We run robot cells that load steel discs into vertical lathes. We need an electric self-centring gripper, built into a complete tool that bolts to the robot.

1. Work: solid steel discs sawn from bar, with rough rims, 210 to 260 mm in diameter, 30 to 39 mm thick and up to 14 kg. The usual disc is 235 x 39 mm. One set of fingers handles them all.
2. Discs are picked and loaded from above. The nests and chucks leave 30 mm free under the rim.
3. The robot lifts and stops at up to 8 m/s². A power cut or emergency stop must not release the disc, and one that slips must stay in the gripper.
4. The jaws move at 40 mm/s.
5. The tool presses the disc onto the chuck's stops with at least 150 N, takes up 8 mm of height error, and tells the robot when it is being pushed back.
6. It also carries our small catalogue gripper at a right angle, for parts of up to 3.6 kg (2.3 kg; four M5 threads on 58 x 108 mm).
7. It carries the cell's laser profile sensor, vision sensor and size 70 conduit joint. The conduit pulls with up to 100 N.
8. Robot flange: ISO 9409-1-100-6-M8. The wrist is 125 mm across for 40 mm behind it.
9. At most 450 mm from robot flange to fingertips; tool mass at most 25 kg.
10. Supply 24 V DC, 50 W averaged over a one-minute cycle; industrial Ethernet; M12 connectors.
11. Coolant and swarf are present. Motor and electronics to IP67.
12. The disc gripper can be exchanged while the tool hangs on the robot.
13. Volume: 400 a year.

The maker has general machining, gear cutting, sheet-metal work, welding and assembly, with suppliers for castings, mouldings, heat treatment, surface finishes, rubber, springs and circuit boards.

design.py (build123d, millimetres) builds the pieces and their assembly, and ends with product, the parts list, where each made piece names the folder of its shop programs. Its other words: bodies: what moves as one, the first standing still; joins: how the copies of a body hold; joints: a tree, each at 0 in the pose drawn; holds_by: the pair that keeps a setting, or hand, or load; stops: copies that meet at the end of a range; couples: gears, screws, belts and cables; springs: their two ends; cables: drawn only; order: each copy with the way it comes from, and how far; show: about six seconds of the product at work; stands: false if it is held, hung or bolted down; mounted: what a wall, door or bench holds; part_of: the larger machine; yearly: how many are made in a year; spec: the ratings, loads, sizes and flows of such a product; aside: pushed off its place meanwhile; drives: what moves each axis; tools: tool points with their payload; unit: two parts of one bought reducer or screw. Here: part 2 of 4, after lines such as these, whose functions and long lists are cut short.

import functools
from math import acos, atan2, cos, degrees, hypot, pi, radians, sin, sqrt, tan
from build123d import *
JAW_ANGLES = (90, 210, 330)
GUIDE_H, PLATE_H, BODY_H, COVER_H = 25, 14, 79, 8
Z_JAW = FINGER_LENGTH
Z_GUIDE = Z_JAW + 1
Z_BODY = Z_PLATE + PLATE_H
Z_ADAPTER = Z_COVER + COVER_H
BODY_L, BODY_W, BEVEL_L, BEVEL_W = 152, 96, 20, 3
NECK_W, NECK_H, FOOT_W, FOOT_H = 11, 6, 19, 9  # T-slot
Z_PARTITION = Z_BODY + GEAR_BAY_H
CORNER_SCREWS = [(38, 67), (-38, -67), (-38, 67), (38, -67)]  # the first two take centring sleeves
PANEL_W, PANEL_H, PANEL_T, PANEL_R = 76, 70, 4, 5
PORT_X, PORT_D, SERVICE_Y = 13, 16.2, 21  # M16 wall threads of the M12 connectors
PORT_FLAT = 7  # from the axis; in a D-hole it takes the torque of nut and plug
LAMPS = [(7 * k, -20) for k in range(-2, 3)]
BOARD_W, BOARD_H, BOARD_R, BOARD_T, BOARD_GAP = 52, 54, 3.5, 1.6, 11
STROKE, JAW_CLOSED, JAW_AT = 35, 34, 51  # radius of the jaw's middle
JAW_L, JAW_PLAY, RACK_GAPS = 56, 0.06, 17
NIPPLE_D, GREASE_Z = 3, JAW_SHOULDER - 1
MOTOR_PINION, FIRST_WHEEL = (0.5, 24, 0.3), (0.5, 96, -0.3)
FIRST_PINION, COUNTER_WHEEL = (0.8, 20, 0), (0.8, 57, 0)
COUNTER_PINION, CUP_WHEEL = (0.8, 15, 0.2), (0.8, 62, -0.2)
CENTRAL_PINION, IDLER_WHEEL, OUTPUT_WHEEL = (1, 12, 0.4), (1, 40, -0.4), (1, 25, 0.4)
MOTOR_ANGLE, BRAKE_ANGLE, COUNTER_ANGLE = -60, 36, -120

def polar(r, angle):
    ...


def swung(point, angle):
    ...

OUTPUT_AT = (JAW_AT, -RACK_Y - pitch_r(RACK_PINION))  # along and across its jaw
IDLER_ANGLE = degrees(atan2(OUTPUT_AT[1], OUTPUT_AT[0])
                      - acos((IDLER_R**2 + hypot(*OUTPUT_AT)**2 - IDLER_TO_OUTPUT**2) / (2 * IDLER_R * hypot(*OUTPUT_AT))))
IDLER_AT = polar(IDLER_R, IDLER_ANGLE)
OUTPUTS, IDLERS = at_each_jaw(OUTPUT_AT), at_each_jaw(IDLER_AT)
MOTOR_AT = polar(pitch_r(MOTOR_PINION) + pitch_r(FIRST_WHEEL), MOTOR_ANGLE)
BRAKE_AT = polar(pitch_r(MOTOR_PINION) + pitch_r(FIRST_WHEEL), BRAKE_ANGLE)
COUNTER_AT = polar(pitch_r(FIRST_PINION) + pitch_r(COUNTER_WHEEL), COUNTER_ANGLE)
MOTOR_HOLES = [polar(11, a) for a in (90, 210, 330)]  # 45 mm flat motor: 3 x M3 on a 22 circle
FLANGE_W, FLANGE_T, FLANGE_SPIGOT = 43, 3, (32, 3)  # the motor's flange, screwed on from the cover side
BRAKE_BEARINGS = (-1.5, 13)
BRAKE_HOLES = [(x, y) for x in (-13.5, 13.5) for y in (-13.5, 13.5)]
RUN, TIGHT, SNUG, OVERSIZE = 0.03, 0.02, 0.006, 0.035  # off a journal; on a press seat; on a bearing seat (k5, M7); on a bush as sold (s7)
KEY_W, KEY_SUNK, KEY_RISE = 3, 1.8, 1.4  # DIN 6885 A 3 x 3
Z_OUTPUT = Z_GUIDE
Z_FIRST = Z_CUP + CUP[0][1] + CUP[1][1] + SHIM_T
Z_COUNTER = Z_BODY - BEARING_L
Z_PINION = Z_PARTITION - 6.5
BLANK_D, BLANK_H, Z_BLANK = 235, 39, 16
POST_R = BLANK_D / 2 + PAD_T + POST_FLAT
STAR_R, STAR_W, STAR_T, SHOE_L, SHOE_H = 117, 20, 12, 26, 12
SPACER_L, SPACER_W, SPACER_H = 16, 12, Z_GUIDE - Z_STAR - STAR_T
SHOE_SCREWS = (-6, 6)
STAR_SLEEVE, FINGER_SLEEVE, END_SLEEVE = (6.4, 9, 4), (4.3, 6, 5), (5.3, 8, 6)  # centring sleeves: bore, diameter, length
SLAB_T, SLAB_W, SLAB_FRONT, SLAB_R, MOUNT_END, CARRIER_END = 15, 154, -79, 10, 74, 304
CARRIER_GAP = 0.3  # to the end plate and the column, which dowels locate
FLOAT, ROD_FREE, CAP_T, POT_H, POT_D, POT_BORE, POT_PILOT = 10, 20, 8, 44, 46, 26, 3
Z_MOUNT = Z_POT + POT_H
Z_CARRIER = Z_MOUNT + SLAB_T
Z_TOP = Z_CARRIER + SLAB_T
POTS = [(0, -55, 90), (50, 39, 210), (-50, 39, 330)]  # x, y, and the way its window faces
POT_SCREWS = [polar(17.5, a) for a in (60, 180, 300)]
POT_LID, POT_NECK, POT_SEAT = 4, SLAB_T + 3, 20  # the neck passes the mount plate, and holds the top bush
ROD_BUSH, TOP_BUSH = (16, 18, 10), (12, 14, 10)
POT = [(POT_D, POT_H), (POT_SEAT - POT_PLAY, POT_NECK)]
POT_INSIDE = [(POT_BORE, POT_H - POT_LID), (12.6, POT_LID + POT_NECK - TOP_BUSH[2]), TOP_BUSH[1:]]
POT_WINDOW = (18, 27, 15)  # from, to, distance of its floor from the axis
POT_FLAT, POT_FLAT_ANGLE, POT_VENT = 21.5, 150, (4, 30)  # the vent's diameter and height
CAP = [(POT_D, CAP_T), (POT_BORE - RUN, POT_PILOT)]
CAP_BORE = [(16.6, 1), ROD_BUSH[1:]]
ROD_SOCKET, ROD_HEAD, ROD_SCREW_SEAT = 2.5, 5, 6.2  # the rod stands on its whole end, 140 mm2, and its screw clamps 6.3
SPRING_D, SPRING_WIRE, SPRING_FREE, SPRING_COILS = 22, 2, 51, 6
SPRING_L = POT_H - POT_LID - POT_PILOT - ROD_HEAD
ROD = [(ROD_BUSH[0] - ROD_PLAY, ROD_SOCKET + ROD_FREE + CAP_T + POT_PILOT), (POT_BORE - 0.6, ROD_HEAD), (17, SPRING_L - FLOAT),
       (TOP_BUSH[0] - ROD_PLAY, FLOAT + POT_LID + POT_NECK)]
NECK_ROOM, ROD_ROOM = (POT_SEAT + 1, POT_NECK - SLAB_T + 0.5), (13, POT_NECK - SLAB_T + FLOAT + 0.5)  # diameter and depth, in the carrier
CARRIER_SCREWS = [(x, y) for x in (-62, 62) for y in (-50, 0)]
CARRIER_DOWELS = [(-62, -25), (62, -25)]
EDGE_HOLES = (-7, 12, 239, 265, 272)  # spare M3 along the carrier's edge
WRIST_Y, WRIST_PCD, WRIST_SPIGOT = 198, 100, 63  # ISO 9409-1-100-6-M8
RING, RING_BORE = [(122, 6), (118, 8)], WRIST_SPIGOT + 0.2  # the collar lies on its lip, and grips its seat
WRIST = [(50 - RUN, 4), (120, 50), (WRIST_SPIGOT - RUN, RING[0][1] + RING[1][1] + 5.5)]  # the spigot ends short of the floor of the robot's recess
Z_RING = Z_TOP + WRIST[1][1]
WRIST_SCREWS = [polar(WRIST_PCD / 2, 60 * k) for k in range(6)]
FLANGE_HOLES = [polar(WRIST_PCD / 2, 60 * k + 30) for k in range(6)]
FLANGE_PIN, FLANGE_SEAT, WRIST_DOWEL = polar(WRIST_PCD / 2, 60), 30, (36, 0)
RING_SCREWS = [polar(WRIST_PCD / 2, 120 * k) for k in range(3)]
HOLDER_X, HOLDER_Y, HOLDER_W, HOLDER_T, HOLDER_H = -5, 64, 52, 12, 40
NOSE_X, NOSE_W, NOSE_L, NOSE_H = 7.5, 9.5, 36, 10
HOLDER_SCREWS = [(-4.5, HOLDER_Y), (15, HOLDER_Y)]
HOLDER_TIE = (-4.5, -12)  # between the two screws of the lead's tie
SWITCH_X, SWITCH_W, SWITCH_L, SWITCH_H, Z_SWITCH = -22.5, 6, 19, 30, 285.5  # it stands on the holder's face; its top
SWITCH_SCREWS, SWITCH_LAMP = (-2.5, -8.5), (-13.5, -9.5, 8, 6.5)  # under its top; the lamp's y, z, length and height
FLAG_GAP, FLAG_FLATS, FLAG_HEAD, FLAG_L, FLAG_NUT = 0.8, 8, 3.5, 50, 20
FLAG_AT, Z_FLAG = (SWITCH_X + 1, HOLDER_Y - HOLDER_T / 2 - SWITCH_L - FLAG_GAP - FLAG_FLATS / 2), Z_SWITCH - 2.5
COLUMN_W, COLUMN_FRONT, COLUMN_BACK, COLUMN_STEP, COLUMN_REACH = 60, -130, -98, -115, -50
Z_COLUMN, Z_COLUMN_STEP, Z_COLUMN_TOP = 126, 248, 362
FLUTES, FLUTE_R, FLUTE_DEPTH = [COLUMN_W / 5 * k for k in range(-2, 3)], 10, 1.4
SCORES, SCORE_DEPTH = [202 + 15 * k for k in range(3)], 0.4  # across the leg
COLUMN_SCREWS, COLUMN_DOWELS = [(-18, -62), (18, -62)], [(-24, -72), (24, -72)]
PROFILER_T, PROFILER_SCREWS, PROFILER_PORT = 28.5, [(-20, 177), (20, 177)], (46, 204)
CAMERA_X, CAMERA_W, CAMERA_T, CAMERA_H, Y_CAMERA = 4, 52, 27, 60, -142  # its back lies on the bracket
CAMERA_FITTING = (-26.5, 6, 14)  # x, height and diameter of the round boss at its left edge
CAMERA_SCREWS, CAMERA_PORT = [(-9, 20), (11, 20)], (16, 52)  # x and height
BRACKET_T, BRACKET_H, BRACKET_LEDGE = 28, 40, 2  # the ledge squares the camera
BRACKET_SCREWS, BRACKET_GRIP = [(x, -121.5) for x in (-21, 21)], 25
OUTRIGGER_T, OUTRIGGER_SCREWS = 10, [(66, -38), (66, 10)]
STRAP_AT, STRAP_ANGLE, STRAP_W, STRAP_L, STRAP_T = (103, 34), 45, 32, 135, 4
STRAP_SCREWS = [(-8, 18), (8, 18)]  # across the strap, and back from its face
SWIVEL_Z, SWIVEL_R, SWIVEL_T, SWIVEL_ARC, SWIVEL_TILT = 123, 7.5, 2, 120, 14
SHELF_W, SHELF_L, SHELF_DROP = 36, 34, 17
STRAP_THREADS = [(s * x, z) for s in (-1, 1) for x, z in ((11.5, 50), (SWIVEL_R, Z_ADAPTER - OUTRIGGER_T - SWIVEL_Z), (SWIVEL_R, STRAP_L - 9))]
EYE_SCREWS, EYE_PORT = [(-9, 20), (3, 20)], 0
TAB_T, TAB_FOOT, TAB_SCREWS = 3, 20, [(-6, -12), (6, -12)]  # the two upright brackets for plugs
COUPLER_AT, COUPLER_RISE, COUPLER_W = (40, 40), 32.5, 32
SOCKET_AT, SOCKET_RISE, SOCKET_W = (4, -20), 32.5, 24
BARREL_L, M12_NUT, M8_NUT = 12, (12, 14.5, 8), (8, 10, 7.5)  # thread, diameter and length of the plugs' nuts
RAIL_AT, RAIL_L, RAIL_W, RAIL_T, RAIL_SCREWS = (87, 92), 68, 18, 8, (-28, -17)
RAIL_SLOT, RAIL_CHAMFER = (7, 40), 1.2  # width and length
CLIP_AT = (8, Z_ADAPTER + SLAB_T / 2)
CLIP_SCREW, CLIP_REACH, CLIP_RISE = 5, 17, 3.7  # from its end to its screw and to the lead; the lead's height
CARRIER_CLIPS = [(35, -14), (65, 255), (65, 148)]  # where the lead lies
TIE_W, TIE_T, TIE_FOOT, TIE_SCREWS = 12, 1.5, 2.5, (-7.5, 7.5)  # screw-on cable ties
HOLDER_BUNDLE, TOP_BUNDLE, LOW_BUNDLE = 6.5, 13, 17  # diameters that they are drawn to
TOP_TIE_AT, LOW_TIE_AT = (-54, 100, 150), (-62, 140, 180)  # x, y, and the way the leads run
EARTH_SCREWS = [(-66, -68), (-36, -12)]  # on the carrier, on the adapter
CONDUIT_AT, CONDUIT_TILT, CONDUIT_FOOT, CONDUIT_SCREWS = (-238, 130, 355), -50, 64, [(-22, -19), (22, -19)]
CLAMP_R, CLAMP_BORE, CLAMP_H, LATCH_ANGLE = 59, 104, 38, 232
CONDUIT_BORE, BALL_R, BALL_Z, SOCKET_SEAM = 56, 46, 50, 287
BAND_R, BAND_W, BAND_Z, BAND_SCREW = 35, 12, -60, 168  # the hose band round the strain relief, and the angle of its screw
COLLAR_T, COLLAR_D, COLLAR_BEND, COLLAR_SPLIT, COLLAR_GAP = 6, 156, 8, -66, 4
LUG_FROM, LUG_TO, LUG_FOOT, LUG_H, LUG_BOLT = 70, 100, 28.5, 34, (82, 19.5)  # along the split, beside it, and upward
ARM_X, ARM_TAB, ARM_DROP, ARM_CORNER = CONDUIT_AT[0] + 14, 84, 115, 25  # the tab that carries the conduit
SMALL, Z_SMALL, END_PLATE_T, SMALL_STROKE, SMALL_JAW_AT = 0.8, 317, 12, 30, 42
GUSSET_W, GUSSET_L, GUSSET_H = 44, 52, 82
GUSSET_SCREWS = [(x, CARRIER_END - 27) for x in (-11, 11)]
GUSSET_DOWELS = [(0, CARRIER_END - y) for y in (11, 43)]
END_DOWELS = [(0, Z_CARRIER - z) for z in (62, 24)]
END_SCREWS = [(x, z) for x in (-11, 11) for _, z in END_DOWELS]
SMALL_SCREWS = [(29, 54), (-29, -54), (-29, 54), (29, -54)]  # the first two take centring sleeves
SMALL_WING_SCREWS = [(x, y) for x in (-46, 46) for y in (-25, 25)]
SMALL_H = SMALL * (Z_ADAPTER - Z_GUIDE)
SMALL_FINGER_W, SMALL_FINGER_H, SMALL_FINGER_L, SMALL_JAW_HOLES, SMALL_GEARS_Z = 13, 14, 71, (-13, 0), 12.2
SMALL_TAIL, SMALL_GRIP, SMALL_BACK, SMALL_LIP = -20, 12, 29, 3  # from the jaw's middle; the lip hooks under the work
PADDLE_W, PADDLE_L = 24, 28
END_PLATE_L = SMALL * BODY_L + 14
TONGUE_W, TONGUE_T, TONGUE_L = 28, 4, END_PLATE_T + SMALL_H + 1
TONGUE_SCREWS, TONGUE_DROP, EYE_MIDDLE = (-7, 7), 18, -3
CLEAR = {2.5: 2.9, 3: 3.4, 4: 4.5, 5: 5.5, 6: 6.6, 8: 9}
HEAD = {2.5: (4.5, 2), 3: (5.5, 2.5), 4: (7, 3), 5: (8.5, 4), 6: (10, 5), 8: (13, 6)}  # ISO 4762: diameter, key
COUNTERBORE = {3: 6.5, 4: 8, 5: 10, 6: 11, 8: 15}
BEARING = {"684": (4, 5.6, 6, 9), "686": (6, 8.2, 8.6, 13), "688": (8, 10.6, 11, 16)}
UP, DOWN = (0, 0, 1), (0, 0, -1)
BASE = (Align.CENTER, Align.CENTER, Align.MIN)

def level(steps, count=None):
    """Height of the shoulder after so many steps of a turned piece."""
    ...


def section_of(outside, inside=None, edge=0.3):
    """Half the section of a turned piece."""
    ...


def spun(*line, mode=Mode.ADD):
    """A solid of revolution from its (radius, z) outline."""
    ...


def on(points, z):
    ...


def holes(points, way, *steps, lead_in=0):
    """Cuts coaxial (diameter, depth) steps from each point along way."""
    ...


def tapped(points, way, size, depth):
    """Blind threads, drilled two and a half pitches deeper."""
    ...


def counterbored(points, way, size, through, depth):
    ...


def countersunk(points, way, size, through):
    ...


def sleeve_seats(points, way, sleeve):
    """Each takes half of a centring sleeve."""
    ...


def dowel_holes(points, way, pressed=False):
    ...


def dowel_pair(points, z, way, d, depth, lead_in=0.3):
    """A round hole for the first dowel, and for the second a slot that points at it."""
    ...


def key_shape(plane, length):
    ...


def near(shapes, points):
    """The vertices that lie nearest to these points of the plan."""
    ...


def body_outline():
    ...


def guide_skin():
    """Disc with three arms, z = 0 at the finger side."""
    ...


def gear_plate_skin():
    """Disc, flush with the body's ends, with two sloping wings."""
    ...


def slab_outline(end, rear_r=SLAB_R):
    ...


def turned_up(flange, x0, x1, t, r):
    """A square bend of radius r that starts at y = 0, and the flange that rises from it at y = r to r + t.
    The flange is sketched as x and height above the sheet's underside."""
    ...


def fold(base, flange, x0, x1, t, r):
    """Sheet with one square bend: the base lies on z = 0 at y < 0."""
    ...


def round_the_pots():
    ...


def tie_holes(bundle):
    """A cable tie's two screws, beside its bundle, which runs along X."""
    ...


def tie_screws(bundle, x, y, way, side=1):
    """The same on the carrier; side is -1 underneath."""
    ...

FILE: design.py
def make_star_spacer():
    with BuildPart() as spacer:
        Box(SPACER_L, SPACER_W, SPACER_H, align=BASE)
        holes([(0, 0, 0)], UP, (CLEAR[6], SPACER_H))
        sleeve_seats([(0, 0, 0)], UP, STAR_SLEEVE)
        sleeve_seats([(0, 0, SPACER_H)], DOWN, STAR_SLEEVE)
    return spacer.part


def make_pressure_shoe():
    with BuildPart() as shoe:
        Box(SHOE_L, STAR_W, SHOE_H, align=BASE)
        holes([(x, 0, 0) for x in SHOE_SCREWS], UP, (4, SHOE_H))
    return shoe.part


def make_blank():
    with BuildPart() as blank:
        revolve(section_of([(BLANK_D, BLANK_H)]), Axis.Z)
    return blank.part


# ================================================================ compliant mount and carrier
def make_adapter_plate():
    with BuildPart() as plate:
        extrude(slab_outline(MOUNT_END + 4), SLAB_T, dir=UP)
        counterbored(on(CORNER_SCREWS, SLAB_T), DOWN, 6, SLAB_T, 6.5)
        holes(on(CORNER_SCREWS[:2], 0), UP, (10, 3.2), lead_in=0.3)
        counterbored(on(POTS, 0), UP, 6, SLAB_T, ROD_SCREW_SEAT)
        holes(on(POTS, SLAB_T), DOWN, (ROD_BUSH[0], ROD_SOCKET), lead_in=0.5)
        holes(on(OUTRIGGER_SCREWS, 0), UP, (6, SLAB_T))
        holes(on([FLAG_AT], 0), UP, (5, SLAB_T))
        tapped(on(EARTH_SCREWS[1:], SLAB_T), DOWN, 4, 9)
        tapped([(SLAB_W / 2, CLIP_AT[0] - 12, CLIP_AT[1] - Z_ADAPTER)], (-1, 0, 0), 4, 9)
    return plate.part


def make_guide_rod():
    with BuildPart() as rod:
        revolve(section_of(ROD, edge=0.5), Axis.Z)
        tapped([(0, 0, 0)], UP, 6, 13)
    return rod.part


def make_pot_cap():
    with BuildPart() as cap:
        revolve(section_of(CAP, CAP_BORE, 0.4), Axis.Z)
        countersunk(on(POT_SCREWS, 0), UP, 4, CAP_T)
    return cap.part


def make_spring_pot():
    """With its cap it shuts rod and spring in, as one cartridge."""
    low, high, floor = POT_WINDOW
    with BuildPart() as pot:
        revolve(section_of(POT, POT_INSIDE, 0.4), Axis.Z)
        tapped(on(POT_SCREWS, 0), UP, 4, 13.5)
        tapped(on(POT_SCREWS, POT_H), DOWN, 5, 12)
        with Locations((floor, 0, low)):
            Box(POT_D, POT_D, high - low, align=(Align.MIN, Align.CENTER, Align.MIN), mode=Mode.SUBTRACT)
        with Locations(Rot(0, 0, POT_FLAT_ANGLE) * Pos(POT_FLAT, 0)):
            Box(POT_D, POT_D, POT_H, align=(Align.MIN, Align.CENTER, Align.MIN), mode=Mode.SUBTRACT)
        holes([(0, 0, POT_VENT[1])], (*polar(1, POT_FLAT_ANGLE), 0), (POT_VENT[0], POT_D))
    return pot.part


def make_float_spring():
    with BuildPart() as spring:
        Cylinder(SPRING_D / 2, SPRING_L, align=BASE)
        Cylinder(SPRING_D / 2 - SPRING_WIRE, SPRING_L, align=BASE, mode=Mode.SUBTRACT)
    return spring.part


def make_mount_plate():
    with BuildPart() as plate:
        extrude(slab_outline(MOUNT_END, 3), SLAB_T, dir=UP)
        holes(on(POTS, 0), UP, (POT_SEAT, SLAB_T), lead_in=0.8)
        holes(on(CORNER_SCREWS, 0), UP, (CLEAR[8], SLAB_T))  # a key reaches the gripper's screws through these
        counterbored(on([*round_the_pots(), *HOLDER_SCREWS], SLAB_T), DOWN, 5, SLAB_T, 5.5)
        holes(on(CARRIER_SCREWS, 0), UP, (8, SLAB_T))
        dowel_pair(CARRIER_DOWELS, SLAB_T, DOWN, 6, 11)
    return plate.part


def tab_screws():
    return [(u + y, v - x) for u, v in (COUPLER_AT, SOCKET_AT) for x, y in TAB_SCREWS]


def rail_screws():
    return [(RAIL_AT[0] + x, RAIL_AT[1]) for x in RAIL_SCREWS]


def clip_screws():
    return [(x - CLIP_REACH + CLIP_SCREW, y) for x, y in CARRIER_CLIPS]


def make_carrier_plate():
    with BuildPart() as plate:
        extrude(slab_outline(CARRIER_END - CARRIER_GAP, 2), SLAB_T, dir=UP)
        holes([(0, WRIST_Y, SLAB_T)], DOWN, (50, SLAB_T), lead_in=0.5)
        holes(on([*CARRIER_SCREWS, *GUSSET_SCREWS, *[(x, y + WRIST_Y) for x, y in WRIST_SCREWS]], 0), UP, (CLEAR[8], SLAB_T))
        holes(on(CORNER_SCREWS, 0), UP, (CLEAR[8], SLAB_T))  # a key reaches the gripper's screws through these
        dowel_holes(on([*CARRIER_DOWELS, *GUSSET_DOWELS], 0), UP, pressed=True)
        dowel_holes(on([(WRIST_DOWEL[0], WRIST_DOWEL[1] + WRIST_Y), *COLUMN_DOWELS], SLAB_T), DOWN, pressed=True)
        holes(on(POTS, 0), UP, NECK_ROOM, ROD_ROOM)
        tapped(on(COLUMN_SCREWS, SLAB_T), DOWN, 6, 10.5)
        tapped(on([*tab_screws(), *rail_screws(), *clip_screws(), *tie_screws(TOP_BUNDLE, *TOP_TIE_AT), EARTH_SCREWS[0]], SLAB_T), DOWN, 4, 9)
        tapped(on(tie_screws(LOW_BUNDLE, *LOW_TIE_AT, -1), 0), UP, 4, 9)
        tapped([(SLAB_W / 2, y, SLAB_T / 2) for y in EDGE_HOLES], (-1, 0, 0), 3, 6)
    return plate.part


def make_wrist_adapter():
    top = level(WRIST, 2)
    with BuildPart() as adapter:
        revolve(section_of(WRIST, [(40, level(WRIST))], 0.8), Axis.Z)
        tapped(on(WRIST_SCREWS, WRIST[0][1]), UP, 8, 16)
        counterbored(on(FLANGE_HOLES, WRIST[0][1]), UP, 8, WRIST[1][1], FLANGE_SEAT)
        dowel_holes(on([WRIST_DOWEL], WRIST[0][1]), UP)
        holes(on([FLANGE_PIN], top), DOWN, (8 - TIGHT, 11), lead_in=0.3)
        tapped(on(RING_SCREWS, top), DOWN, 5, 13)
    return adapter.part


def make_flange_ring():
    """Lies between the adapter and the robot's flange; the split collar is clamped round it."""
    with BuildPart() as ring:
        revolve(section_of(RING, [(RING_BORE, level(RING))], 0.5), Axis.Z)
        holes(on(FLANGE_HOLES, 0), UP, (CLEAR[8], level(RING)))
        holes(on([FLANGE_PIN], 0), UP, (8.4, level(RING)))
        countersunk(on(RING_SCREWS, level(RING)), DOWN, 5, level(RING))
    return ring.part


def make_switch_holder():
    """Hangs under the mount plate, where z = 0 lies."""
    with BuildPart() as holder:
        with Locations((HOLDER_X, 0, -HOLDER_H)):
            Box(HOLDER_W, HOLDER_T, HOLDER_H, align=BASE)
        with Locations((NOSE_X, -HOLDER_T / 2, -HOLDER_H)):
            Box(NOSE_W, NOSE_L, NOSE_H, align=(Align.CENTER, Align.MAX, Align.MIN))
        tapped([(x, 0, 0) for x, _ in HOLDER_SCREWS], DOWN, 5, 12)
        holes([(SWITCH_X, HOLDER_T / 2, Z_SWITCH + z - Z_MOUNT) for z in SWITCH_SCREWS], (0, -1, 0), (CLEAR[3], HOLDER_T))
        holes([(HOLDER_TIE[0] + x, -HOLDER_T / 2, HOLDER_TIE[1]) for x in TIE_SCREWS], (0, 1, 0), (4, HOLDER_T), lead_in=0.8)
    return holder.part


def make_gusset():
    """Under the carrier's far end; z = 0 lies on the carrier, y = 0 on the end plate."""
    with BuildPart() as block:
        Box(GUSSET_W, GUSSET_L, GUSSET_H, align=(Align.CENTER, Align.MAX, Align.MAX))
        fillet(block.edges().filter_by(Axis.X).group_by(Axis.Z)[0].sort_by(Axis.Y)[0], 8)
        tapped([(x, y - CARRIER_END, 0) for x, y in GUSSET_SCREWS], DOWN, 8, 13)
        tapped([(x, 0, z - Z_CARRIER) for x, z in END_SCREWS], (0, -1, 0), 6, 13)
        dowel_pair([(x, y - CARRIER_END) for x, y in GUSSET_DOWELS], 0, DOWN, 6, 11)
        dowel_holes([(x, 0, z - Z_CARRIER) for x, z in END_DOWELS], (0, -1, 0), pressed=True)
    return block.part


def make_end_plate():
    """Carries the small gripper on z = 0; its y runs down the tool."""
    with BuildPart() as plate:
        with BuildSketch():
            RectangleRounded(SMALL * BODY_W, END_PLATE_L, 3)
        extrude(amount=END_PLATE_T)
        counterbored([(x, Z_SMALL - z, 0) for x, z in END_SCREWS], UP, 6, END_PLATE_T, 6.5)
        counterbored(on(SMALL_SCREWS, END_PLATE_T), DOWN, 5, END_PLATE_T, 5.5)
        sleeve_seats(on(SMALL_SCREWS[:2], 0), UP, END_SLEEVE)
        dowel_pair([(x, Z_SMALL - z) for x, z in END_DOWELS], END_PLATE_T, DOWN, 6, END_PLATE_T)
        tapped([(x, -END_PLATE_L / 2, END_PLATE_T / 2) for x in TONGUE_SCREWS], (0, 1, 0), 4, 9.5)
    return plate.part


def make_small_finger():
    """X runs outward from the jaw's middle; z = 0 lies on the jaw. A narrow shank carries a wide paddle, whose back curves to a lip."""
    root, tip, shank = -SMALL_FINGER_H, -SMALL_FINGER_L, SMALL_FINGER_L - PADDLE_L
    lip, ramp, curve = SMALL_GRIP - SMALL_LIP, tip + 2 * SMALL_LIP, (SMALL_BACK, -SMALL_FINGER_L / 2)
    with BuildPart() as finger:
        with BuildSketch(Plane.XZ) as side:
            with BuildLine():
                Polyline(curve, (SMALL_BACK, 0), (SMALL_TAIL, 0), (SMALL_TAIL, root), (SMALL_GRIP, root), (SMALL_GRIP, ramp),
                         (lip, tip + SMALL_LIP), (lip, tip), (SMALL_GRIP + SMALL_LIP, tip))
                TangentArc(curve, (SMALL_GRIP + SMALL_LIP, tip), tangent=(0, -1))
            make_face()
            fillet(near(side.vertices(), [(SMALL_GRIP, root), (SMALL_GRIP, ramp)]), 5.5)  # the cutter's radius
        extrude(amount=PADDLE_W / 2, both=True)
        with GridLocations(1, SMALL_FINGER_W + PADDLE_W, 1, 2):
            Box(3 * SMALL_BACK, PADDLE_W, shank, align=(Align.CENTER, Align.CENTER, Align.MAX), mode=Mode.SUBTRACT)
        holes([(x, 0, 0) for x in SMALL_JAW_HOLES], DOWN, (CLEAR[4], SMALL_FINGER_H))
        sleeve_seats([(x, 0, 0) for x in SMALL_JAW_HOLES], DOWN, FINGER_SLEEVE)
    return finger.part


# ================================================================ brackets for sensors and conduit
def make_sensor_column():
    """z = 0 at its foot; the head hooks over the carrier."""
    step, head, top = Z_COLUMN_STEP - Z_COLUMN, Z_MOUNT - Z_COLUMN, Z_COLUMN_TOP - Z_COLUMN
    seat, throat = Z_TOP - Z_COLUMN, SLAB_FRONT - CARRIER_GAP
    with BuildPart() as column:
        with BuildSketch(Plane.YZ):
            Polygon((COLUMN_BACK, 0), (COLUMN_BACK, head), (throat, head), (throat, seat), (COLUMN_REACH, seat),
                    (COLUMN_REACH, top), (COLUMN_FRONT, top), (COLUMN_FRONT, step), (COLUMN_STEP, step), (COLUMN_STEP, 0), align=None)
        extrude(amount=COLUMN_W / 2, both=True)
        with Locations(*[(x, COLUMN_FRONT + FLUTE_DEPTH - FLUTE_R, step) for x in FLUTES]):
            Cylinder(FLUTE_R, top - step, align=BASE, mode=Mode.SUBTRACT)
        with BuildSketch(Plane.YZ):
            with Locations(*[(COLUMN_STEP, z - Z_COLUMN) for z in SCORES]):
                RegularPolygon(SCORE_DEPTH, 4)
        extrude(amount=COLUMN_W / 2, both=True, mode=Mode.SUBTRACT)
        counterbored(on(COLUMN_SCREWS, top), DOWN, 6, top - seat, 6.5)
        dowel_pair(COLUMN_DOWELS, top, DOWN, 6, top - seat, lead_in=0)
        tapped(on(BRACKET_SCREWS, top), DOWN, 5, 12.5)
        sleeve_seats(on(BRACKET_SCREWS, top), DOWN, END_SLEEVE)
        tapped([(x, COLUMN_STEP, z - Z_COLUMN) for x, z in PROFILER_SCREWS], (0, 1, 0), 4, 11)
    return column.part


def make_camera_bracket():
    """x and y as in the tool; z = 0 lies on the column, and it stands out over its front."""
    with BuildPart() as bracket:
        with BuildSketch():
            w, ledge, back = COLUMN_W / 2, CAMERA_X - CAMERA_W / 2, Y_CAMERA + BRACKET_T
            Polygon((-w, Y_CAMERA - BRACKET_LEDGE), (ledge, Y_CAMERA - BRACKET_LEDGE), (ledge, Y_CAMERA), (w, Y_CAMERA), (w, back), (-w, back), align=None)
        extrude(amount=BRACKET_H)
        counterbored(on(BRACKET_SCREWS, BRACKET_H), DOWN, 5, BRACKET_H, BRACKET_H - BRACKET_GRIP)
        sleeve_seats(on(BRACKET_SCREWS, 0), UP, END_SLEEVE)
        holes([(x, back, z) for x, z in CAMERA_SCREWS], (0, -1, 0), (CLEAR[4], BRACKET_T))
    return bracket.part


def from_strap(across, back):
    x, y = swung((across, back), STRAP_ANGLE)
    return (STRAP_AT[0] + x, STRAP_AT[1] + y)


def make_outrigger():
    with BuildPart() as plate:
        with BuildSketch() as plan:
            corners = [(56, -47), (SLAB_W / 2, -47), (SLAB_W / 2, 20), from_strap(-18, 0), from_strap(28, 0), from_strap(28, 26), (SLAB_W / 2, 66), (56, 66)]
            Polygon(*corners, align=None)
            fillet(plan.vertices(), 5.5)
        extrude(amount=OUTRIGGER_T)
        holes(on(OUTRIGGER_SCREWS, 0), UP, (CLEAR[6], OUTRIGGER_T))
        holes(on([from_strap(*p) for p in STRAP_SCREWS], 0), UP, (4, OUTRIGGER_T))
    return plate.part


def make_sensor_strap():
    t = STRAP_T
    with BuildSketch() as base:
        Rectangle(STRAP_W, 18, align=(Align.CENTER, Align.MAX))
        fillet(base.vertices().group_by(Axis.Y)[0], 3)
        with Locations(*[(x, 2 * t - back) for x, back in STRAP_SCREWS]):
            Circle(CLEAR[4] / 2, mode=Mode.SUBTRACT)
    with BuildSketch() as leg:
        with Locations((0, 2 * t)):
            Rectangle(STRAP_W, STRAP_L - 2 * t, align=(Align.CENTER, Align.MIN))
        fillet(leg.vertices().group_by(Axis.Y)[-1], 5)
        with Locations(*STRAP_THREADS):
            Circle(2, mode=Mode.SUBTRACT)
    with BuildPart() as strap:
        fold(base.sketch, leg.sketch, -STRAP_W / 2, STRAP_W / 2, t, t)
    return strap.part


def make_swivel_bracket():
    t, w = SWIVEL_T, SHELF_W / 2
    with BuildSketch() as shelf:
        Rectangle(SHELF_W, SHELF_L - 2 * t, align=(Align.CENTER, Align.MAX))
        fillet(shelf.vertices().group_by(Axis.Y)[0], 2)
        with Locations(*[(x, 2 * t - out) for x, out in EYE_SCREWS]):
            Circle(CLEAR[3] / 2, mode=Mode.SUBTRACT)
    with BuildSketch() as cheek:
        with BuildLine():
            Polyline((-w, SHELF_DROP), (-w, 2 * t), (w, 2 * t), (w, SHELF_DROP))
            ThreePointArc((w, SHELF_DROP), (0, SHELF_DROP + w), (-w, SHELF_DROP))
        make_face()
        for middle in (0, 180):
            with Locations((0, SHELF_DROP)):
                SlotArc(Edge.make_circle(SWIVEL_R, start_angle=middle - SWIVEL_ARC / 2, end_angle=middle + SWIVEL_ARC / 2), CLEAR[4], mode=Mode.SUBTRACT)
    with BuildPart() as bracket:
        fold(shelf.sketch, cheek.sketch, -w, w, t, t)
    return bracket.part


def plug_tab(width, rise, hole):
    """An upright bracket with the hole for a connector."""
    t = TAB_T
    with BuildSketch() as foot:
        Rectangle(width, TAB_FOOT, align=(Align.CENTER, Align.MAX))
        fillet(foot.vertices().group_by(Axis.Y)[0], 3)
        with Locations(*TAB_SCREWS):
            Circle(CLEAR[4] / 2, mode=Mode.SUBTRACT)
    with BuildSketch() as cheek:
        with Locations((0, 2 * t)):
            Rectangle(width, rise + hole / 2 - t, align=(Align.CENTER, Align.MIN))
        fillet(cheek.vertices().group_by(Axis.Y)[-1], 1.5)
        with Locations((0, rise)):
            Circle(hole / 2, mode=Mode.SUBTRACT)
    with BuildPart() as bracket:
        fold(foot.sketch, cheek.sketch, -width / 2, width / 2, t, t)
    return bracket.part


def make_coupler_bracket():
    return plug_tab(COUPLER_W, COUPLER_RISE, PORT_D)


def make_socket_bracket():
    return plug_tab(SOCKET_W, SOCKET_RISE, 12.2)

def make_sensor_tongue():
    """Runs along the small gripper, and holds its light sensor between two fingers. Drawn upside down."""
    t = TONGUE_T
    with BuildSketch() as leg:
        Rectangle(TONGUE_W, TONGUE_L, align=(Align.CENTER, Align.MAX))
        fillet(leg.vertices().group_by(Axis.Y)[0], 3)
        with Locations(*[(x, END_PLATE_T / 2 - TONGUE_L) for x in TONGUE_SCREWS]):
            Circle(CLEAR[4] / 2, mode=Mode.SUBTRACT)
    with BuildSketch() as tab:
        with Locations((0, 2 * t)):
            Rectangle(TONGUE_W, TONGUE_DROP, align=(Align.CENTER, Align.MIN))
        fillet(tab.vertices().group_by(Axis.Y)[-1], 3)
        with Locations(*[(x - EYE_MIDDLE, TONGUE_DROP) for x, _ in EYE_SCREWS]):
            Circle(CLEAR[3] / 2, mode=Mode.SUBTRACT)
    with BuildPart() as tongue:
        fold(leg.sketch, tab.sketch, -TONGUE_W / 2, TONGUE_W / 2, t, t)
    return tongue.part


def make_cable_rail():
    """A fork that stands out over the carrier's edge; leads are laid into its slot from the open end."""
    width, length = RAIL_SLOT
    with BuildPart() as rail:
        with BuildSketch() as plan:
            Rectangle(RAIL_L, RAIL_W)
            with Locations((RAIL_L / 2, 0)):
                SlotOverall(2 * length, width, mode=Mode.SUBTRACT)
            chamfer(plan.vertices().group_by(Axis.X)[-1], RAIL_CHAMFER)
        extrude(amount=RAIL_T)
        counterbored([(x, 0, RAIL_T) for x in RAIL_SCREWS], DOWN, 4, RAIL_T, 4)
    return rail.part


Z_COLLAR = Z_RING + RING[0][1]
Y_COLLAR = CONDUIT_AT[1] + CONDUIT_FOOT + COLLAR_T + COLLAR_BEND  # where the bend of its arm starts
# Where the lugs' bend starts in a half of the collar, and the arm's, which goes down
LUG_BEND = Pos(0, -COLLAR_GAP / 2 - COLLAR_T - COLLAR_BEND)
ARM_BEND = Pos(0, Y_COLLAR - WRIST_Y, COLLAR_T) * Rot(180, 0, 0)


def conduit_screws():
    """As x and z in the tool."""
    return [(CONDUIT_AT[0] + u, CONDUIT_AT[2] + v) for u, v in (swung(p, -CONDUIT_TILT) for p in CONDUIT_SCREWS)]


def collar_half(hole):
    """Lies round the origin on the side of -Y; at each end its rim steps out to a tab, from which a lug is turned up."""
    t, r = COLLAR_T, COLLAR_BEND
    with BuildSketch() as plan:
        Circle(COLLAR_D / 2)
        Rectangle(2 * LUG_TO, 2 * LUG_FOOT)
        with Locations(LUG_BEND):
            Rectangle(3 * LUG_TO, COLLAR_D, align=(Align.CENTER, Align.MIN), mode=Mode.SUBTRACT)
        fillet([v for v in plan.vertices() if abs(v.Y + LUG_FOOT) < 0.01], 2)
        Circle(RING[1][0] / 2, mode=Mode.SUBTRACT)
    with BuildPart() as half:
        extrude(plan.sketch, t, dir=UP)
        for side in (1, -1):
            x0, x1 = sorted((side * LUG_FROM, side * LUG_TO))
            with BuildSketch(mode=Mode.PRIVATE) as lug:
                with Locations((x0, r + t)):
                    Rectangle(x1 - x0, LUG_H - r - t, align=Align.MIN)
                fillet(lug.vertices().group_by(Axis.Y)[-1], 3)
                with Locations((side * LUG_BOLT[0], LUG_BOLT[1])):
                    Circle(hole / 2, mode=Mode.SUBTRACT)
            add(LUG_BEND * turned_up(lug.sketch, x0, x1, t, r))
    return half.part


def make_collar_cap():
    """The right half of the split collar; the two clamp bolts screw into its lugs."""
    return collar_half(6)


def make_wrist_collar():
    """The left half of the split collar, round the wrist's axis; its arm carries the conduit."""
    t, left, right, y = COLLAR_T, ARM_X - ARM_TAB / 2, ARM_X + ARM_TAB / 2, Y_COLLAR - WRIST_Y
    with BuildSketch() as arm:
        Polygon((-50, y + 8), (-50, y + 51), (left + 20, y + 51), (left, y + 36), (left, y), (right, y), (right, y + 8), align=None)
        fillet(near(arm.vertices(), [(right, y + 8)]), 5)
        Circle(RING[1][0] / 2, mode=Mode.SUBTRACT)
    with BuildSketch() as tab:
        with Locations((ARM_X, t + COLLAR_BEND)):
            Rectangle(ARM_TAB, ARM_DROP, align=(Align.CENTER, Align.MIN))
        chamfer(tab.vertices().group_by(Axis.Y)[-1], ARM_CORNER)
        with Locations(*[(u, Z_COLLAR + t - z) for u, z in conduit_screws()]):
            Circle(CLEAR[8] / 2, mode=Mode.SUBTRACT)
    with BuildPart() as collar:
        add(Rot(0, 0, COLLAR_SPLIT) * collar_half(CLEAR[6]))
        extrude(arm.sketch, t, dir=UP)
        add(ARM_BEND * turned_up(tab.sketch, left, right, t, COLLAR_BEND))
    return collar.part


# ================================================================ bought parts
def hex_socket(key, top, depth):
    with BuildSketch(Plane.XY.offset(top)) as socket:
        RegularPolygon(key / 2, 6, major_radius=False)
    extrude(socket.sketch, -depth, mode=Mode.SUBTRACT)


def hexagon(flats, z, height):
    with BuildSketch(Plane.XY.offset(z)) as plan:
        RegularPolygon(flats / 2, 6, major_radius=False)
    extrude(plan.sketch, height)


@functools.cache
def make_screw(size, length):
    r, tip = HEAD[size][0] / 2, 0.12 * size
    with BuildPart() as screw:
        spun((0, -length), (size / 2 - tip, -length), (size / 2, tip - length), (size / 2, 0), (r, 0), (r, 0.9 * size), (r - 0.08 * size, size), (0, size))
        hex_socket(HEAD[size][1], size, 0.55 * size)
    return screw.part


@functools.cache
def make_flat_screw(size, length):
    with BuildPart() as screw:
        spun((0, -length), (0.4 * size, -length), (size / 2, 0.1 * size - length), (size / 2, -0.62 * size), (1.12 * size, 0), (0, 0))
        hex_socket(0.5 * size + 0.5, 0, 0.44 * size)
    return screw.part


def make_cross_bolt():
    with BuildPart() as screw:
        spun((0, -35), (1.9, -35), (2.5, -34.4), (2.5, 0), (4.75, 0), (4.75, 0.4), (4.2, 1.3), (3.2, 2.2), (1.9, 2.75), (0, 2.75))
        hex_socket(3, 2.75, 1.8)
    return screw.part


def make_flag_screw():
    with BuildPart() as screw:
        spun((0, -FLAG_L), (1.9, -FLAG_L), (2.5, 0.6 - FLAG_L), (2.5, 0), (0, 0))
        hexagon(FLAG_FLATS, 0, FLAG_HEAD)
    return screw.part


def make_set_screw(size, length):
    r, tip = size / 2, 0.12 * size
    with BuildPart() as screw:
        spun((0, -length), (r - tip, -length), (r, tip - length), (r, 0), (0, 0))
        hex_socket(r, 0, 0.4 * size)
    return screw.part


def make_nut(size, flats, height):
    with BuildPart() as nut:
        hexagon(flats, 0, height)
        holes([(0, 0, 0)], UP, (size, height))
    return nut.part


@functools.cache
def make_tube(bore, outside, length):
    """Washers, bushes, sleeves, spacers and bearing rings."""
    with BuildPart() as tube:
        revolve(section_of([(outside, length)], [(bore, length)], 0.1), Axis.Z)
    return tube.part


def make_bush(bore, outside, length):
    return make_tube(bore, outside + OVERSIZE, length)


@functools.cache
def make_pin(d, length):
    with BuildPart() as pin:
        revolve(section_of([(d, length)], edge=0.1 * min(d, length)), Axis.Z)
    return pin.part


def make_grease_nipple():
    with BuildPart() as nipple:
        spun((0, -NIPPLE_D), (1.3, -NIPPLE_D), (NIPPLE_D / 2, -2.5), (NIPPLE_D / 2, 0), (1.1, 0), (0.5, -0.6), (0, -0.6))
    return nipple.part


def make_o_ring(bore, cord):
    with BuildPart() as ring:
        Torus((bore + cord) / 2, cord / 2)
    return ring.part


def make_key(length):
    with BuildPart() as key:
        extrude(key_shape(Plane((0, 0, 0), x_dir=UP, z_dir=(1, 0, 0)), length), KEY_W)
    return key.part


def flat_shaft(length):
    """The 4 mm shaft of motor and brake, toward -z, with its flat on +X."""
    holder = (Align.CENTER, Align.CENTER, Align.MAX)
    Cylinder(2 - RUN / 4, length, align=holder)
    with Locations((1.5, 0, -2.5)):
        Box(1, 4, length, align=(Align.MIN, Align.CENTER, Align.MAX), mode=Mode.SUBTRACT)


def make_motor_stator():
    """z = 0 is the flange face; the Hall board has its plug on a tab."""
    with BuildPart() as stator:
        spun((2.02, -1.5), (7.98, -1.5), (7.98, 0), (21.4, 0), (21.4, 7), (18, 7), (18, 23), (2.02, 23))
        with Locations((-27, 0, 5.4)):
            Box(18, 26, 1.6, align=BASE)
            with Locations((-4, 0, 1.6)):
                Box(8, 22, 6, align=BASE)
        holes(on(MOTOR_HOLES, 0), UP, (3, 5))
    return stator.part


def make_motor_rotor():
    with BuildPart() as rotor:
        flat_shaft(14 + FLANGE_T)
        spun((0, 0), (2, 0), (2, 23.1), (18.6, 23.1), (18.6, 8), (21.4, 8), (21.4, 25), (19.5, 26.7), (0, 26.7))
    return rotor.part


def make_brake_body():
    with BuildPart() as brake:
        with BuildSketch():
            RectangleRounded(34, 34, 3.5)
        extrude(amount=3)
        spun((0, -1.5), (7.98, -1.5), (7.98, 0), (15.5, 0), (15.5, 25), (0, 25))
        holes(on(BRAKE_HOLES, 0), UP, (CLEAR[4], 3))
        holes([(0, 0, -1.5)], UP, (7.5, 21))
        holes(on([(0, 0)], BRAKE_BEARINGS[0]) + on([(0, 0)], BRAKE_BEARINGS[1]), UP, (BEARING["684"][3], 4))
        with Locations((0, 0, 3.5)):
            Cylinder(12.5, 2.8, align=BASE, mode=Mode.SUBTRACT)  # room for the armature, with an air gap of 0.2
    return brake.part


def make_brake_armature():
    with BuildPart() as armature:
        flat_shaft(14)
        spun((0, 0), (2, 0), (2, 4.1), (11, 4.1), (11, 6.1), (2, 6.1), (2, 18), (0, 18))
    return armature.part


def make_panel_connector():
    """M12 x 1 connector, fastened from behind by its M16 thread; z = 0 on the wall's inner face, +z outward."""
    with BuildPart() as connector:
        spun((0, -7), (6.5, -7), (6.5, -2), (9.5, -2), (9.5, 0), (8, 0), (8, 11), (5, 11), (5, 12), (6, 12), (6, 21), (4.2, 21), (4.2, 13), (0, 13))
        with Locations((PORT_FLAT, 0, 0)):
            Box(2, 16, 11, align=(Align.MIN, Align.CENTER, Align.MIN), mode=Mode.SUBTRACT)
    return connector.part


def make_service_plug():
    with BuildPart() as plug:
        spun((0, -5), (4, -5), (4, 0), (7, 0), (7, 1.5), (6, 2.5), (0, 2.5))
        hex_socket(4, 2.5, 2)
    return plug.part


def make_light_pipe():
    with BuildPart() as pipe:
        spun((0, -9), (1.47, -9), (1.47, 0), (2, 0), (1.6, 0.6), (0, 0.6))
    return pipe.part


def make_header():
    with BuildPart() as header:
        Box(24, 4, BOARD_GAP, align=BASE)
    return header.part


def make_angled_plug():
    """M12 x 1; z = 0 at the mouth of its nut, the lead leaves along +X."""
    with BuildPart() as plug:
        spun((6, 0), (7.5, 0), (7.5, 11), (6.5, 11), (6.5, 13), (7.5, 14), (7.5, 28), (5, 31), (0, 31), (0, 7), (6, 7))
        with Locations(Plane((0, 0, 23), z_dir=(1, 0, 0))):
            Cone(7, 5, 38, align=BASE)
    return plug.part


def make_straight_plug(size, d, length):
    """z = 0 at the mouth of its nut."""
    r = d / 2
    with BuildPart() as plug:
        spun((size / 2, 0), (r, 0), (r, 0.2 * length), (r - 1, 0.2 * length), (r - 1, 0.22 * length), (r, 0.22 * length), (r, 0.65 * length),
             (0.88 * r, 0.72 * length), (0.88 * r, 0.9 * length), (0.95 * r, 0.92 * length), (0.95 * r, 0.98 * length), (0.5 * r, length), (0, length), (0, 7), (size / 2, 7))
    return plug.part


def make_plug_nut(size, d, length):
    """Fluted coupling nut; z = 0 at its mouth."""
    with BuildPart() as nut:
        revolve(section_of([(d, length)], edge=0.04 * d), Axis.Z)
        with PolarLocations(0.515 * d, 18):
            Cylinder(0.05 * d, length, align=BASE, mode=Mode.SUBTRACT)
        holes([(0, 0, 0)], UP, (size, 7))
    return nut.part


def make_moulded_plug(d, length):
    """The grip behind a coupling nut, which tapers to a bead."""
    r = d / 2
    with BuildPart() as plug:
        spun((0, 0), (r - 0.5, 0), (r, 0.5), (r, 0.45 * length), (0.76 * r, 0.7 * length), (0.72 * r, 0.84 * length), (0.78 * r, 0.88 * length),
             (0.78 * r, 0.96 * length), (0.55 * r, length), (0, length))
    return plug.part


def make_ribbed_plug(d, length):
    """The same with a ribbed bend relief."""
    r = d / 2
    with BuildPart() as plug:
        spun((0, 0), (r - 0.5, 0), (r, 0.5), (r, 0.55 * length), (0.62 * r, length), (0, length))
        with BuildSketch(Plane.XZ):
            with Locations(*[(0.5 * r, (0.62 + 0.1 * k) * length) for k in range(4)]):
                Rectangle(r, 1, align=Align.MIN)
        revolve(axis=Axis.Z, mode=Mode.SUBTRACT)
    return plug.part


def make_panel_socket():
    """M12 x 1 connector with a fluted barrel, fastened by its own thread; z = 0 on the wall."""
    with BuildPart() as socket:
        add(Pos(0, 0, -BARREL_L) * make_plug_nut(12, 14.5, BARREL_L))
        spun((0, -BARREL_L), (6, -BARREL_L), (6, 12), (5.5, 12.5), (0, 12.5))
    return socket.part


def make_sensor_plug():
    """The housing behind the coupling nut."""
    with BuildPart() as plug:
        spun((0, 11), (9, 11), (9, 12), (10, 12), (10, 19), (9.5, 19), (9.5, 20), (10, 20), (10, 35), (8.8, 40), (8.8, 51), (9.5, 52), (9.5, 55), (5, 56), (0, 56))
        with Locations((0, 0, 12)), PolarLocations(10.5, 16):
            Cylinder(1, 7, align=BASE, mode=Mode.SUBTRACT)
    return plug.part


def make_profile_sensor():
    """X and z as in the tool; y = 0 lies on the column."""
    with BuildPart() as sensor:
        with BuildSketch(Plane.XZ):
            Polygon((-35, 129), (52, 137), (50, 180), (33, 193), (-27, 193), (-32, 186), align=None)
        extrude(amount=PROFILER_T)
        chamfer(sensor.edges().group_by(Axis.Y)[0], 1)
        with Locations(Plane((41, -PROFILER_T / 2, 185.5), z_dir=(0.6, 0, 0.8))):
            Cylinder(10, 3, align=BASE)
        with Locations(*[(x, -PROFILER_T / 2 + y, 193) for x in (10, 18) for y in (-5, 5)]):
            Cylinder(3, 1.5, align=BASE)  # buttons
        with Locations(Plane((-29.5, 6 - PROFILER_T, 189.5), x_dir=(0, 1, 0), z_dir=(-7, 0, 5))):
            Box(10, 8, 1.5, align=BASE)  # lamp
        holes([(u, -PROFILER_T, v) for u, v in PROFILER_SCREWS], (0, 1, 0), (4.3, PROFILER_T), (9, 5.5))
    return sensor.part


def make_sensor_port():
    """The profile sensor's swivelling M12 stub."""
    x, z = PROFILER_PORT
    with BuildPart() as port:
        with Locations((x, -PROFILER_T / 2, z + 7)):
            Cylinder(6, 31, align=(Align.CENTER, Align.CENTER, Align.MAX))
        add(make_profile_sensor(), mode=Mode.SUBTRACT)
    return port.part


def make_camera():
    """x as in the tool; y = 0 lies on its bracket, and it looks down, out of z = 0."""
    x, z, d = CAMERA_FITTING
    with BuildPart() as camera:
        with Locations((CAMERA_X, 0, 0)):
            Box(CAMERA_W, CAMERA_T, CAMERA_H, align=(Align.CENTER, Align.MAX, Align.MIN))
        chamfer(camera.edges().group_by(Axis.Y)[0], 1)
        with Locations(Plane((x, -CAMERA_T, z), z_dir=(0, 1, 0))):
            Cylinder(d / 2, CAMERA_T - 4, align=BASE)
        with BuildSketch():
            with Locations((-3, -CAMERA_T / 2 - 1)):
                RectangleRounded(27, 13, 1.5)  # window
            with Locations((20, -CAMERA_T / 2 - 1)):
                Circle(3.5)  # lens
        extrude(amount=1, mode=Mode.SUBTRACT)
        holes([(u, 0, v) for u, v in CAMERA_SCREWS], (0, -1, 0), (4, 9))
        with Locations(Plane((CAMERA_PORT[0], 0, CAMERA_PORT[1]), z_dir=(0, 1, 0))):
            Cylinder(6, 9, align=BASE)
    return camera.part


def make_camera_fitting():
    """The bright round fitting in the camera's boss; z = 0 lies on the boss."""
    with BuildPart() as fitting:
        spun((0, 0), (4.8, 0), (4.8, 2), (4.2, 2.6), (3.2, 2.6), (3.2, 1.2), (0, 1.2))
        with Locations((0, 0, 1.2)), PolarLocations(1.7, 4, 45):
            Cylinder(0.5, 1.2, align=BASE)
    return fitting.part


def make_light_sensor():
    """Hangs under z = 0; its M8 socket points to -Y."""
    with BuildPart() as sensor:
        with Locations((EYE_MIDDLE, -16, 0)):
            Box(22, 28, 13, align=(Align.CENTER, Align.CENTER, Align.MAX))
        fillet(sensor.edges().filter_by(Axis.Z), 2)
        with Locations(Plane((EYE_PORT, -30, -6.5), z_dir=(0, -1, 0))):
            Cylinder(4, 9, align=BASE)
        holes([(x, -out, 0) for x, out in EYE_SCREWS], DOWN, (3, 9))
    return sensor.part


def make_coupler():
    """M12 feed-through with an M16 wall thread; z = 0 on the wall."""
    with BuildPart() as coupler:
        spun((0, -13), (6.5, -13), (7.5, -12), (7.5, -7), (6.5, -7), (6.5, -3), (9.5, -3), (9.5, 0), (8, 0), (8, 6.5), (6, 6.5), (6, 14.5), (0, 14.5))
    return coupler.part


def make_float_switch():
    """Hangs under z = 0, with its back on y = 0; it senses out of the top of its front edge."""
    y, z, length, height = SWITCH_LAMP
    with BuildPart() as switch:
        Box(SWITCH_W, SWITCH_L, SWITCH_H, align=(Align.CENTER, Align.MAX, Align.MAX))
        fillet(switch.edges().filter_by(Axis.Y), 1)
        with Locations((SWITCH_W / 2, y, z)):
            Box(1, length, height, mode=Mode.SUBTRACT)
        holes([(0, 0, z) for z in SWITCH_SCREWS], (0, -1, 0), (3, 8.5))
    return switch.part


def make_switch_window():
    """The rectangular window of the switch's lamp."""
    with BuildPart() as window:
        Box(1, *SWITCH_LAMP[2:])
    return window.part


def make_lead_label():
    with BuildPart() as label:
        with BuildSketch():
            RectangleRounded(8, 6.5, 0.8)
            Circle(2.6, mode=Mode.SUBTRACT)
        extrude(amount=LABEL_L)
    return label.part


def make_cable_clip():
    """P-clip: z = 0 on the plate, the lead runs along Y."""
    with BuildPart() as clip:
        with BuildSketch(Plane.XZ):
            Rectangle(CLIP_REACH, 1, align=(Align.MIN, Align.MIN))
            with Locations((CLIP_REACH, CLIP_RISE)):
                Circle(CLIP_RISE)
                Circle(CLIP_RISE - 1, mode=Mode.SUBTRACT)
        extrude(amount=5, both=True)
        holes([(CLIP_SCREW, 0, 0)], UP, (CLEAR[4], 1))
    return clip.part


def make_cable_tie(bundle):
    """A strap on a screwed foot, drawn tight round its leads: z = 0 on the plate, the leads run along X."""
    r = bundle / 2
    with BuildPart() as tie:
        with Locations((0, -4, 0)):
            Box(2 * TIE_W, r + 15, TIE_FOOT, align=(Align.CENTER, Align.MIN, Align.MIN))
        fillet(tie.edges().filter_by(Axis.Z), 2)
        with BuildSketch(Plane.YZ):
            Rectangle(r, TIE_FOOT + r, align=(Align.CENTER, Align.MIN))
            with Locations((0, TIE_FOOT + TIE_T + r)):
                Circle(r + TIE_T)
                Circle(r, mode=Mode.SUBTRACT)
        extrude(amount=TIE_W / 2, both=True)
        holes(on(tie_holes(bundle), 0), UP, (CLEAR[4], TIE_FOOT))
    return tie.part


def make_cable_lug():
    with BuildPart() as lug:
        Cylinder(4.5, 1, align=BASE)
        Box(14, 5, 1, align=(Align.MAX, Align.CENTER, Align.MIN))
        with Locations(Plane((-8, 0, 3), z_dir=(-1, 0, 0))):
            Cylinder(3, 9, align=BASE)
        holes([(0, 0, 0)], UP, (4.3, 1))
    return lug.part


def make_conduit_clamp():
    """Holds the ball joint of a 70 mm conduit, which leaves along +z; the foot lies toward +Y."""
    with BuildPart() as clamp:
        with BuildSketch(Plane.XY.offset(-CLAMP_H)) as plan:
            Circle(CLAMP_R)
            Polygon((56, 15), (40, CONDUIT_FOOT), (-40, CONDUIT_FOOT), (-55, 29), (-74, 22), (-54, -44), (-42, -38), align=None)
            fillet(near(plan.vertices(), [(-54, -44)]), 6)
            Circle(CLAMP_BORE / 2, mode=Mode.SUBTRACT)
        extrude(amount=CLAMP_H)
        # The pocket of the latch, and a sunk panel beside it
        with Locations(Rot(0, 0, LATCH_ANGLE) * Pos(CLAMP_BORE / 2 + 1, 0, 3 - CLAMP_H)):
            Box(20, 22, CLAMP_H - 6, align=(Align.MIN, Align.CENTER, Align.MIN), mode=Mode.SUBTRACT)
        with Locations(Rot(0, 0, LATCH_ANGLE + 31) * Pos(CLAMP_R - 1.5, 0, 5 - CLAMP_H)):
            Box(5, 22, CLAMP_H - 15, align=(Align.MIN, Align.CENTER, Align.MIN), mode=Mode.SUBTRACT)
        holes([(x, CONDUIT_FOOT, z) for x, z in CONDUIT_SCREWS], (0, -1, 0), (8, 16))
    return clamp.part


def make_conduit_latch():
    """The steel pin and hook that shut the clamp; X runs outward from the floor of their pocket."""
    with BuildPart() as latch:
        with Locations((3, 3, 0)):
            Cylinder(3, 19, align=BASE)
        with BuildSketch():
            with Locations((0, -7)):
                Rectangle(7, 2, align=Align.MIN)
                Rectangle(1.5, 10, align=Align.MIN)
        extrude(amount=26)
    return latch.part


def make_conduit_socket():
    """The two shells that come snapped round the ball, with their seam on X; below the clamp they end in the strain relief."""
    r, neck = CONDUIT_BORE / 2, CLAMP_BORE / 2
    with BuildPart() as shell:
        with BuildSketch(Plane.XZ) as half:
            Polygon((r, BAND_Z - 4), (BAND_R, BAND_Z - 4), (BAND_R, -43), (41.5, -43), (41.5, -CLAMP_H), (neck, -CLAMP_H), (neck, 0), (56, 0), (56, 44),
                    (62, 44), (62, 57), (54, 60), (46, 72), (r, 72), align=None)
            fillet(near(half.vertices(), [(62, 44), (62, 57), (41.5, -43)]), 2)
            with Locations((0, BALL_Z)):
                Circle(BALL_R + 0.1, mode=Mode.SUBTRACT)
        revolve(axis=Axis.Z)
        # A groove along each seam, and the slot of a latch in the rim beside it
        with PolarLocations(55.4, 2):
            Box(10, 0.8, 58, align=(Align.MIN, Align.CENTER, Align.MIN), mode=Mode.SUBTRACT)
        with Locations((0, 0, 47)), PolarLocations(56.5, 2, -20):
            Box(10, 27, 7, align=(Align.MIN, Align.CENTER, Align.MIN), mode=Mode.SUBTRACT)
    return shell.part


def make_conduit_ball():
    """Its rim takes the end of the conduit."""
    r = CONDUIT_BORE / 2
    with BuildPart() as ball:
        with BuildSketch(Plane.XZ) as half:
            with Locations((0, BALL_Z)):
                Circle(BALL_R)
            Polygon((r, 76), (38, 76), (44, 80), (44, 85), (51, 85), (51, 98), (r, 98), align=None)
            fillet(near(half.vertices(), [(51, 85), (51, 98)]), 3)
            with Locations((r, 0)):
                Rectangle(4 * r, 8 * r, align=(Align.MAX, Align.CENTER), mode=Mode.SUBTRACT)
        revolve(axis=Axis.Z)
        with Locations(*[Rot(0, 0, a) * Pos(46, 0, 87.5) for a in (64, 244)]):
            Box(10, 22, 7, align=(Align.MIN, Align.CENTER, Align.MIN), mode=Mode.SUBTRACT)
    return ball.part


def make_hose_band():
    """Its worm screw lies at +X."""
    with BuildPart() as band:
        Cylinder(BAND_R + 1, BAND_W, align=BASE)
        with Locations(Plane((BAND_R + 5, -9, BAND_W / 2), z_dir=(0, 1, 0))):
            Cylinder(5, 18, align=BASE)
        with BuildSketch(Plane((BAND_R + 5, -9, BAND_W / 2), z_dir=(0, -1, 0))):
            RegularPolygon(3.5, 6, major_radius=False)
        extrude(amount=6)
        Cylinder(BAND_R, BAND_W, align=BASE, mode=Mode.SUBTRACT)
    return band.part


def make_small_body():
    """z = 0 at the guide face of the small gripper."""
    low = SMALL * (Z_BODY - Z_GUIDE)
    with BuildPart() as body:
        extrude(Pos(0, 0, low) * body_outline().scale(SMALL, about=(0, 0, 0)), SMALL_H - low, dir=UP)
        holes(on(SMALL_SCREWS, SMALL_H), DOWN, (5, 15))
        sleeve_seats(on(SMALL_SCREWS[:2], SMALL_H), DOWN, END_SLEEVE)
        # The seam of its cover, and its connector plate with screws, service plug and lamps
        with BuildSketch(Plane.XY.offset(SMALL_H - SMALL * COVER_H)):
            Rectangle(BODY_W, BODY_L)
            add(offset(body_outline().scale(SMALL, about=(0, 0, 0)), -0.4, mode=Mode.PRIVATE), mode=Mode.SUBTRACT)
        extrude(amount=0.4, mode=Mode.SUBTRACT)
        end = Plane((0, SMALL * BODY_L / 2, low + 32), x_dir=(-1, 0, 0), z_dir=(0, 1, 0))
        with BuildSketch(end):
            RectangleRounded(SMALL * PANEL_W + 1, SMALL * PANEL_H - 6, PANEL_R)
            RectangleRounded(SMALL * PANEL_W, SMALL * PANEL_H - 7, PANEL_R - 0.5, mode=Mode.SUBTRACT)
            with Locations(*[(SMALL * x, SMALL * y) for x, y in LAMPS]):
                Circle(1.2)
        extrude(amount=-0.5, mode=Mode.SUBTRACT)
        with BuildSketch(end):
            with GridLocations(51, 40, 2, 2):
                Circle(2.5)
            with Locations((0, SMALL * SERVICE_Y)):
                Circle(5.5)
        extrude(amount=1.5)
        with Locations(*[Plane((x, SMALL * BODY_L / 2, low + 32), z_dir=(0, 1, 0)) for x in (-PORT_X, PORT_X)]):
            Cylinder(10, 3, align=BASE)
            Cylinder(8, 8, align=BASE)
            Cylinder(6, 18, align=BASE)
    return body.part


def make_small_guide():
    with BuildPart() as guide:
        add(guide_skin().scale(SMALL, about=(0, 0, 0)))
        with Locations((0, 0, SMALL_GEARS_Z - 0.05)):
            Cylinder(SMALL_JAW_AT + 0.05, 4.1, align=BASE, mode=Mode.SUBTRACT)
    return guide.part


def make_small_gearing():
    return make_pin(2 * SMALL_JAW_AT, 4)


def make_small_gear_plate():
    with BuildPart() as plate:
        add(gear_plate_skin().scale(SMALL, about=(0, 0, 0)))
        holes(on(SMALL_WING_SCREWS, SMALL * PLATE_H), DOWN, (3, SMALL * PLATE_H), (COUNTERBORE[3], 3))
    return plate.part


def make_small_jaw():
    with BuildPart() as jaw:
        shoulder = 1 + SMALL * NECK_H + JAW_PLAY / 2
        Box(40, SMALL * NECK_W - JAW_PLAY, shoulder, align=BASE)
        with Locations((0, 0, shoulder)):
            Box(40, SMALL * FOOT_W - 0.1, SMALL * FOOT_H - JAW_PLAY, align=BASE)
        holes([(x, 0, 0) for x in SMALL_JAW_HOLES], UP, (4, 12))
        sleeve_seats([(x, 0, 0) for x in SMALL_JAW_HOLES], UP, FINGER_SLEEVE)
    return jaw.part


# ================================================================ places
def at(point, z, turn=0):
    return Pos(point[0], point[1], z) * Rot(0, 0, turn)


def seated(key):
    return Pos(key[0] / 2 - KEY_SUNK, 0, key[1])


def facing(point, way, x_dir=None):
    """Puts a part's z axis along way: a screw's head points that way."""
    return Location(Plane(point, x_dir=x_dir, z_dir=way))


def meshed(turn, gear, other, line):
    """How far the other wheel is turned, if it lies at the angle line from this one."""
    return line + 180 + 180 / other[1] - (turn - line) * gear[1] / other[1]


OUTPUT_TURN = 90  # a tooth stands in the rack's middle gap
IDLER_TURN = meshed(OUTPUT_TURN, OUTPUT_WHEEL, IDLER_WHEEL, degrees(atan2(IDLER_AT[1] - OUTPUT_AT[1], IDLER_AT[0] - OUTPUT_AT[0])))
CENTRAL_TURN = meshed(IDLER_TURN, IDLER_WHEEL, CENTRAL_PINION, IDLER_ANGLE + 180) + JAW_ANGLES[0]
COUNTER_TURN = meshed(CENTRAL_TURN, CUP_WHEEL, COUNTER_PINION, COUNTER_ANGLE)
FIRST_TURN = meshed(COUNTER_TURN, COUNTER_WHEEL, FIRST_PINION, COUNTER_ANGLE + 180)
MOTOR_TURN = meshed(FIRST_TURN, FIRST_WHEEL, MOTOR_PINION, MOTOR_ANGLE)
BRAKE_TURN = meshed(FIRST_TURN, FIRST_WHEEL, MOTOR_PINION, BRAKE_ANGLE)

FLIP = Rot(180, 0, 0)
JAWS = [Rot(0, 0, a) * Pos(JAW_AT, 0, Z_JAW) for a in JAW_ANGLES]
POSTS = [Rot(0, 0, a) * Pos(POST_R, 0, 0) for a in JAW_ANGLES]
SHAFTS = [at(p, Z_OUTPUT, a + OUTPUT_TURN) for p, a in zip(OUTPUTS, JAW_ANGLES)]
FIRST, COUNTER = at((0, 0), Z_FIRST, FIRST_TURN), at(COUNTER_AT, Z_COUNTER, COUNTER_TURN)
PINIONS = [at(MOTOR_AT, Z_PINION, MOTOR_TURN), at(BRAKE_AT, Z_PINION, BRAKE_TURN)]
COUNTER_BEARINGS = [at(COUNTER_AT, Z_PARTITION), at(COUNTER_AT, Z_COUNTER)]
